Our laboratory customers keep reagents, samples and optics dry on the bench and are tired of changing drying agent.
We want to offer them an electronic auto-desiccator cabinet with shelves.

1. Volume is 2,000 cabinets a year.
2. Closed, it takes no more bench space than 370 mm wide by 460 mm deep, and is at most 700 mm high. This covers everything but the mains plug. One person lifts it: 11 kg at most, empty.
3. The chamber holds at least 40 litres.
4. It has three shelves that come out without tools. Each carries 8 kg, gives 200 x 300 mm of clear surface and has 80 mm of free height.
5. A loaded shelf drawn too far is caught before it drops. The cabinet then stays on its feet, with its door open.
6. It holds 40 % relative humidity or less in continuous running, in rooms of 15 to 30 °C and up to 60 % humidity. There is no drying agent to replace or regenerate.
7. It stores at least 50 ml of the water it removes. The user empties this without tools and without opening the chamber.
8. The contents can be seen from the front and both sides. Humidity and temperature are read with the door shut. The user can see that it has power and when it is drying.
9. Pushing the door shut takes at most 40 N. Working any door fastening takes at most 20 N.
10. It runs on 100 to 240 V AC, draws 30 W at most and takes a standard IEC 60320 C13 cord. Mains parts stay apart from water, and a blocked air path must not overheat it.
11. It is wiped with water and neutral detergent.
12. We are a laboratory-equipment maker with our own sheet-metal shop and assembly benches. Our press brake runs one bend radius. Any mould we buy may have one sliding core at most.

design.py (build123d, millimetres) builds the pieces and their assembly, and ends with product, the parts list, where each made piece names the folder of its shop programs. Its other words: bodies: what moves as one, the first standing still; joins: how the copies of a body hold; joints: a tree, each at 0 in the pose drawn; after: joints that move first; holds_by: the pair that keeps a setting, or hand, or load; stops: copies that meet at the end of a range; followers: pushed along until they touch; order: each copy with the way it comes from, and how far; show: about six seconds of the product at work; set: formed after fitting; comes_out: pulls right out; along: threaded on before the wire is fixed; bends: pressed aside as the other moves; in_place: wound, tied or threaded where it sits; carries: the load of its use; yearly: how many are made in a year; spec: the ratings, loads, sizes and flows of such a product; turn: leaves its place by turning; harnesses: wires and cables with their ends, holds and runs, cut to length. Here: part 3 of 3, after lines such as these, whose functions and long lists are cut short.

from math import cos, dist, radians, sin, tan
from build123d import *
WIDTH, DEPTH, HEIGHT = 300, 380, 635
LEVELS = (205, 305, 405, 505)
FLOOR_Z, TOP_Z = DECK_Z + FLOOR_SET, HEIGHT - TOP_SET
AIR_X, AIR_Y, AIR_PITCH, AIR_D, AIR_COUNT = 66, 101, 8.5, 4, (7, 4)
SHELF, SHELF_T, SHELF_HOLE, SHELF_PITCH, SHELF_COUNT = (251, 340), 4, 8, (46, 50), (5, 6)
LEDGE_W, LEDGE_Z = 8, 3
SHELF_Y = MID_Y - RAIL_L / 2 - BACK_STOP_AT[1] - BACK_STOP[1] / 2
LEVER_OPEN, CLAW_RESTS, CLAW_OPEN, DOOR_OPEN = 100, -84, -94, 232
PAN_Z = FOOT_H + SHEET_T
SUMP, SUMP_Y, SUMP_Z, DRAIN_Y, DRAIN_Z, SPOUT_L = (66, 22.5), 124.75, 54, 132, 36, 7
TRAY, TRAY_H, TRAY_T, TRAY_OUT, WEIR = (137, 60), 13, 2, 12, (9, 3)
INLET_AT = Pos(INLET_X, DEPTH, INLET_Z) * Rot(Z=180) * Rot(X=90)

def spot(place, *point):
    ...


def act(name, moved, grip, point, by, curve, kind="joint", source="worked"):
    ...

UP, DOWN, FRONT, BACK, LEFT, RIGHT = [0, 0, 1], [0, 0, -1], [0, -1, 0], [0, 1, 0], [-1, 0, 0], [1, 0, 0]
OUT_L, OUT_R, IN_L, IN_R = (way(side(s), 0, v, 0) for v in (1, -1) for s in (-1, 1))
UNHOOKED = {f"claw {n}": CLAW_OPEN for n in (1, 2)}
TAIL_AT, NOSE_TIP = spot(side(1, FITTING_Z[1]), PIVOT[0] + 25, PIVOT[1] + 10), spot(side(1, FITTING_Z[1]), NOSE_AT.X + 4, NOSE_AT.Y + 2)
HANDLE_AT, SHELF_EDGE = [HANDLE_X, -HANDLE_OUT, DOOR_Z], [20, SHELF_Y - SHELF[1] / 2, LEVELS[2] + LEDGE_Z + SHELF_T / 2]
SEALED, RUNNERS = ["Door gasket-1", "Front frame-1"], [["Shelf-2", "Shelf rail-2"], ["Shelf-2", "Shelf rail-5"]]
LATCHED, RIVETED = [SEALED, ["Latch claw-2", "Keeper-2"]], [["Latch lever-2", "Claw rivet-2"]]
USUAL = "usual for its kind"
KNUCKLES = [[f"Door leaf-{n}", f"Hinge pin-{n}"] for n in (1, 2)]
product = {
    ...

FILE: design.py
    "spec": {
        "size": [None, None, HEIGHT], "grams": 9500, "volts": 230, "watts": 25,
        "mates": [["Mains inlet-1", "IEC 60320 C14"]], "wetted": ["Duct-1", "Cold sink-1", "Wick-1", "Tray-1"], "meets": ["water"], "range_c": [5, 40],
        "loads": [{"on": "Handle-1", "newtons": 70, "way": FRONT}, {"on": "Latch lever-2", "newtons": 25, "way": IN_R, "at": TAIL_AT}],
        "flows": [{"of": "air", "bar": 0, "in": [AIR_X, AIR_Y + AIR_PITCH / 2, FLOOR_Z + 1], "out": [-AIR_X, AIR_Y + AIR_PITCH / 2, FLOOR_Z + 1], "bore": 3}],
        "acts": [
            act("plug in the mains cord", "IEC C13 plug", "Mains inlet-1", spot(INLET_AT, 0, 5, 3), ["contacts of the plug"], [[0, 0], [4, 2], [7, 25], [15, 18]], "mate", USUAL),
            act("lid latch open", "lever 2", "Latch lever-2", TAIL_AT, LATCHED, [[0, 9.3], [10, 6], [20, 2.2], [30, -1.7], [50, -8], [65, -9.7], [85, -6], [LEVER_OPEN, -3.2]]),
            act("swing the claw clear", "claw 2", "Latch claw-2", NOSE_TIP, RIVETED, [[CLAW_RESTS, 0.1], [CLAW_OPEN, 0.1]]),
            act("door open", "door", "Handle-1", HANDLE_AT, [*KNUCKLES, "adhesive cling of the foam"], [[0, 3], [1, 6], [3, 0.3], [120, 0.3]], source=USUAL),
            act("drawer: draw out a shelf", "shelf 2", "Shelf-2", SHELF_EDGE, RUNNERS, [[0, 2], [2, 1.5], [150, 1.5]]),
            act("set a dish on the shelf", "dish 90", "Shelf-2", [0, SHELF_Y, LEVELS[2] + LEDGE_Z + SHELF_T], ["weight of the dish"], [[0, 0.4], [30, 0.4]], "mate"),
            act("drawer: push in a shelf", "shelf 2", "Shelf-2", SHELF_EDGE, RUNNERS, [[150, 2], [148, 1.5], [0, 1.5]]),
            act("door shut", "door", "Handle-1", HANDLE_AT, [*KNUCKLES, SEALED], [[120, 0.3], [8, 0.3], [1.2, 6], [0.2, 16], [0, 29]]),
            act("hook the claw", "claw 2", "Latch claw-2", NOSE_TIP, RIVETED, [[CLAW_OPEN, 0.1], [CLAW_RESTS, 0.1]]),
            act("lid latch close", "lever 2", "Latch lever-2", TAIL_AT, LATCHED, [[LEVER_OPEN, 3.9], [90, 5], [75, 11], [60, 12.8], [40, 9.5], [20, 2.4], [10, -1.5], [0, -5]]),
            act("pull the drip tray out", "tray", "Tray-1", [-WIDTH / 2 - TRAY_OUT + 1, DRAIN_Y, PAN_Z + 7], [["Tray-1", "Base shell-1"]], [[0, 0.2], [2, 0.1], [TRAY[0] - TRAY_OUT, 0.1]]),
        ],
    },
    "show": [
        {"light": True, "seconds": 0.8},
        {"move": {"lever 1": LEVER_OPEN, "lever 2": LEVER_OPEN}, "seconds": 0.8},
        {"move": UNHOOKED, "seconds": 0.4},
        {"move": {**UNHOOKED, "door": 120}, "seconds": 1.2},
        {"move": {**UNHOOKED, "shelf 2": 150}, "seconds": 0.7},
        {"move": {**UNHOOKED, "shelf 2": 0}, "seconds": 0.6},
        {"move": {**UNHOOKED, "door": 0}, "seconds": 1},
        {"move": {"claw 1": CLAW_RESTS, "claw 2": CLAW_RESTS}, "seconds": 0.3},
        {"move": {"lever 1": 0, "lever 2": 0}, "seconds": 0.8},
    ],
}
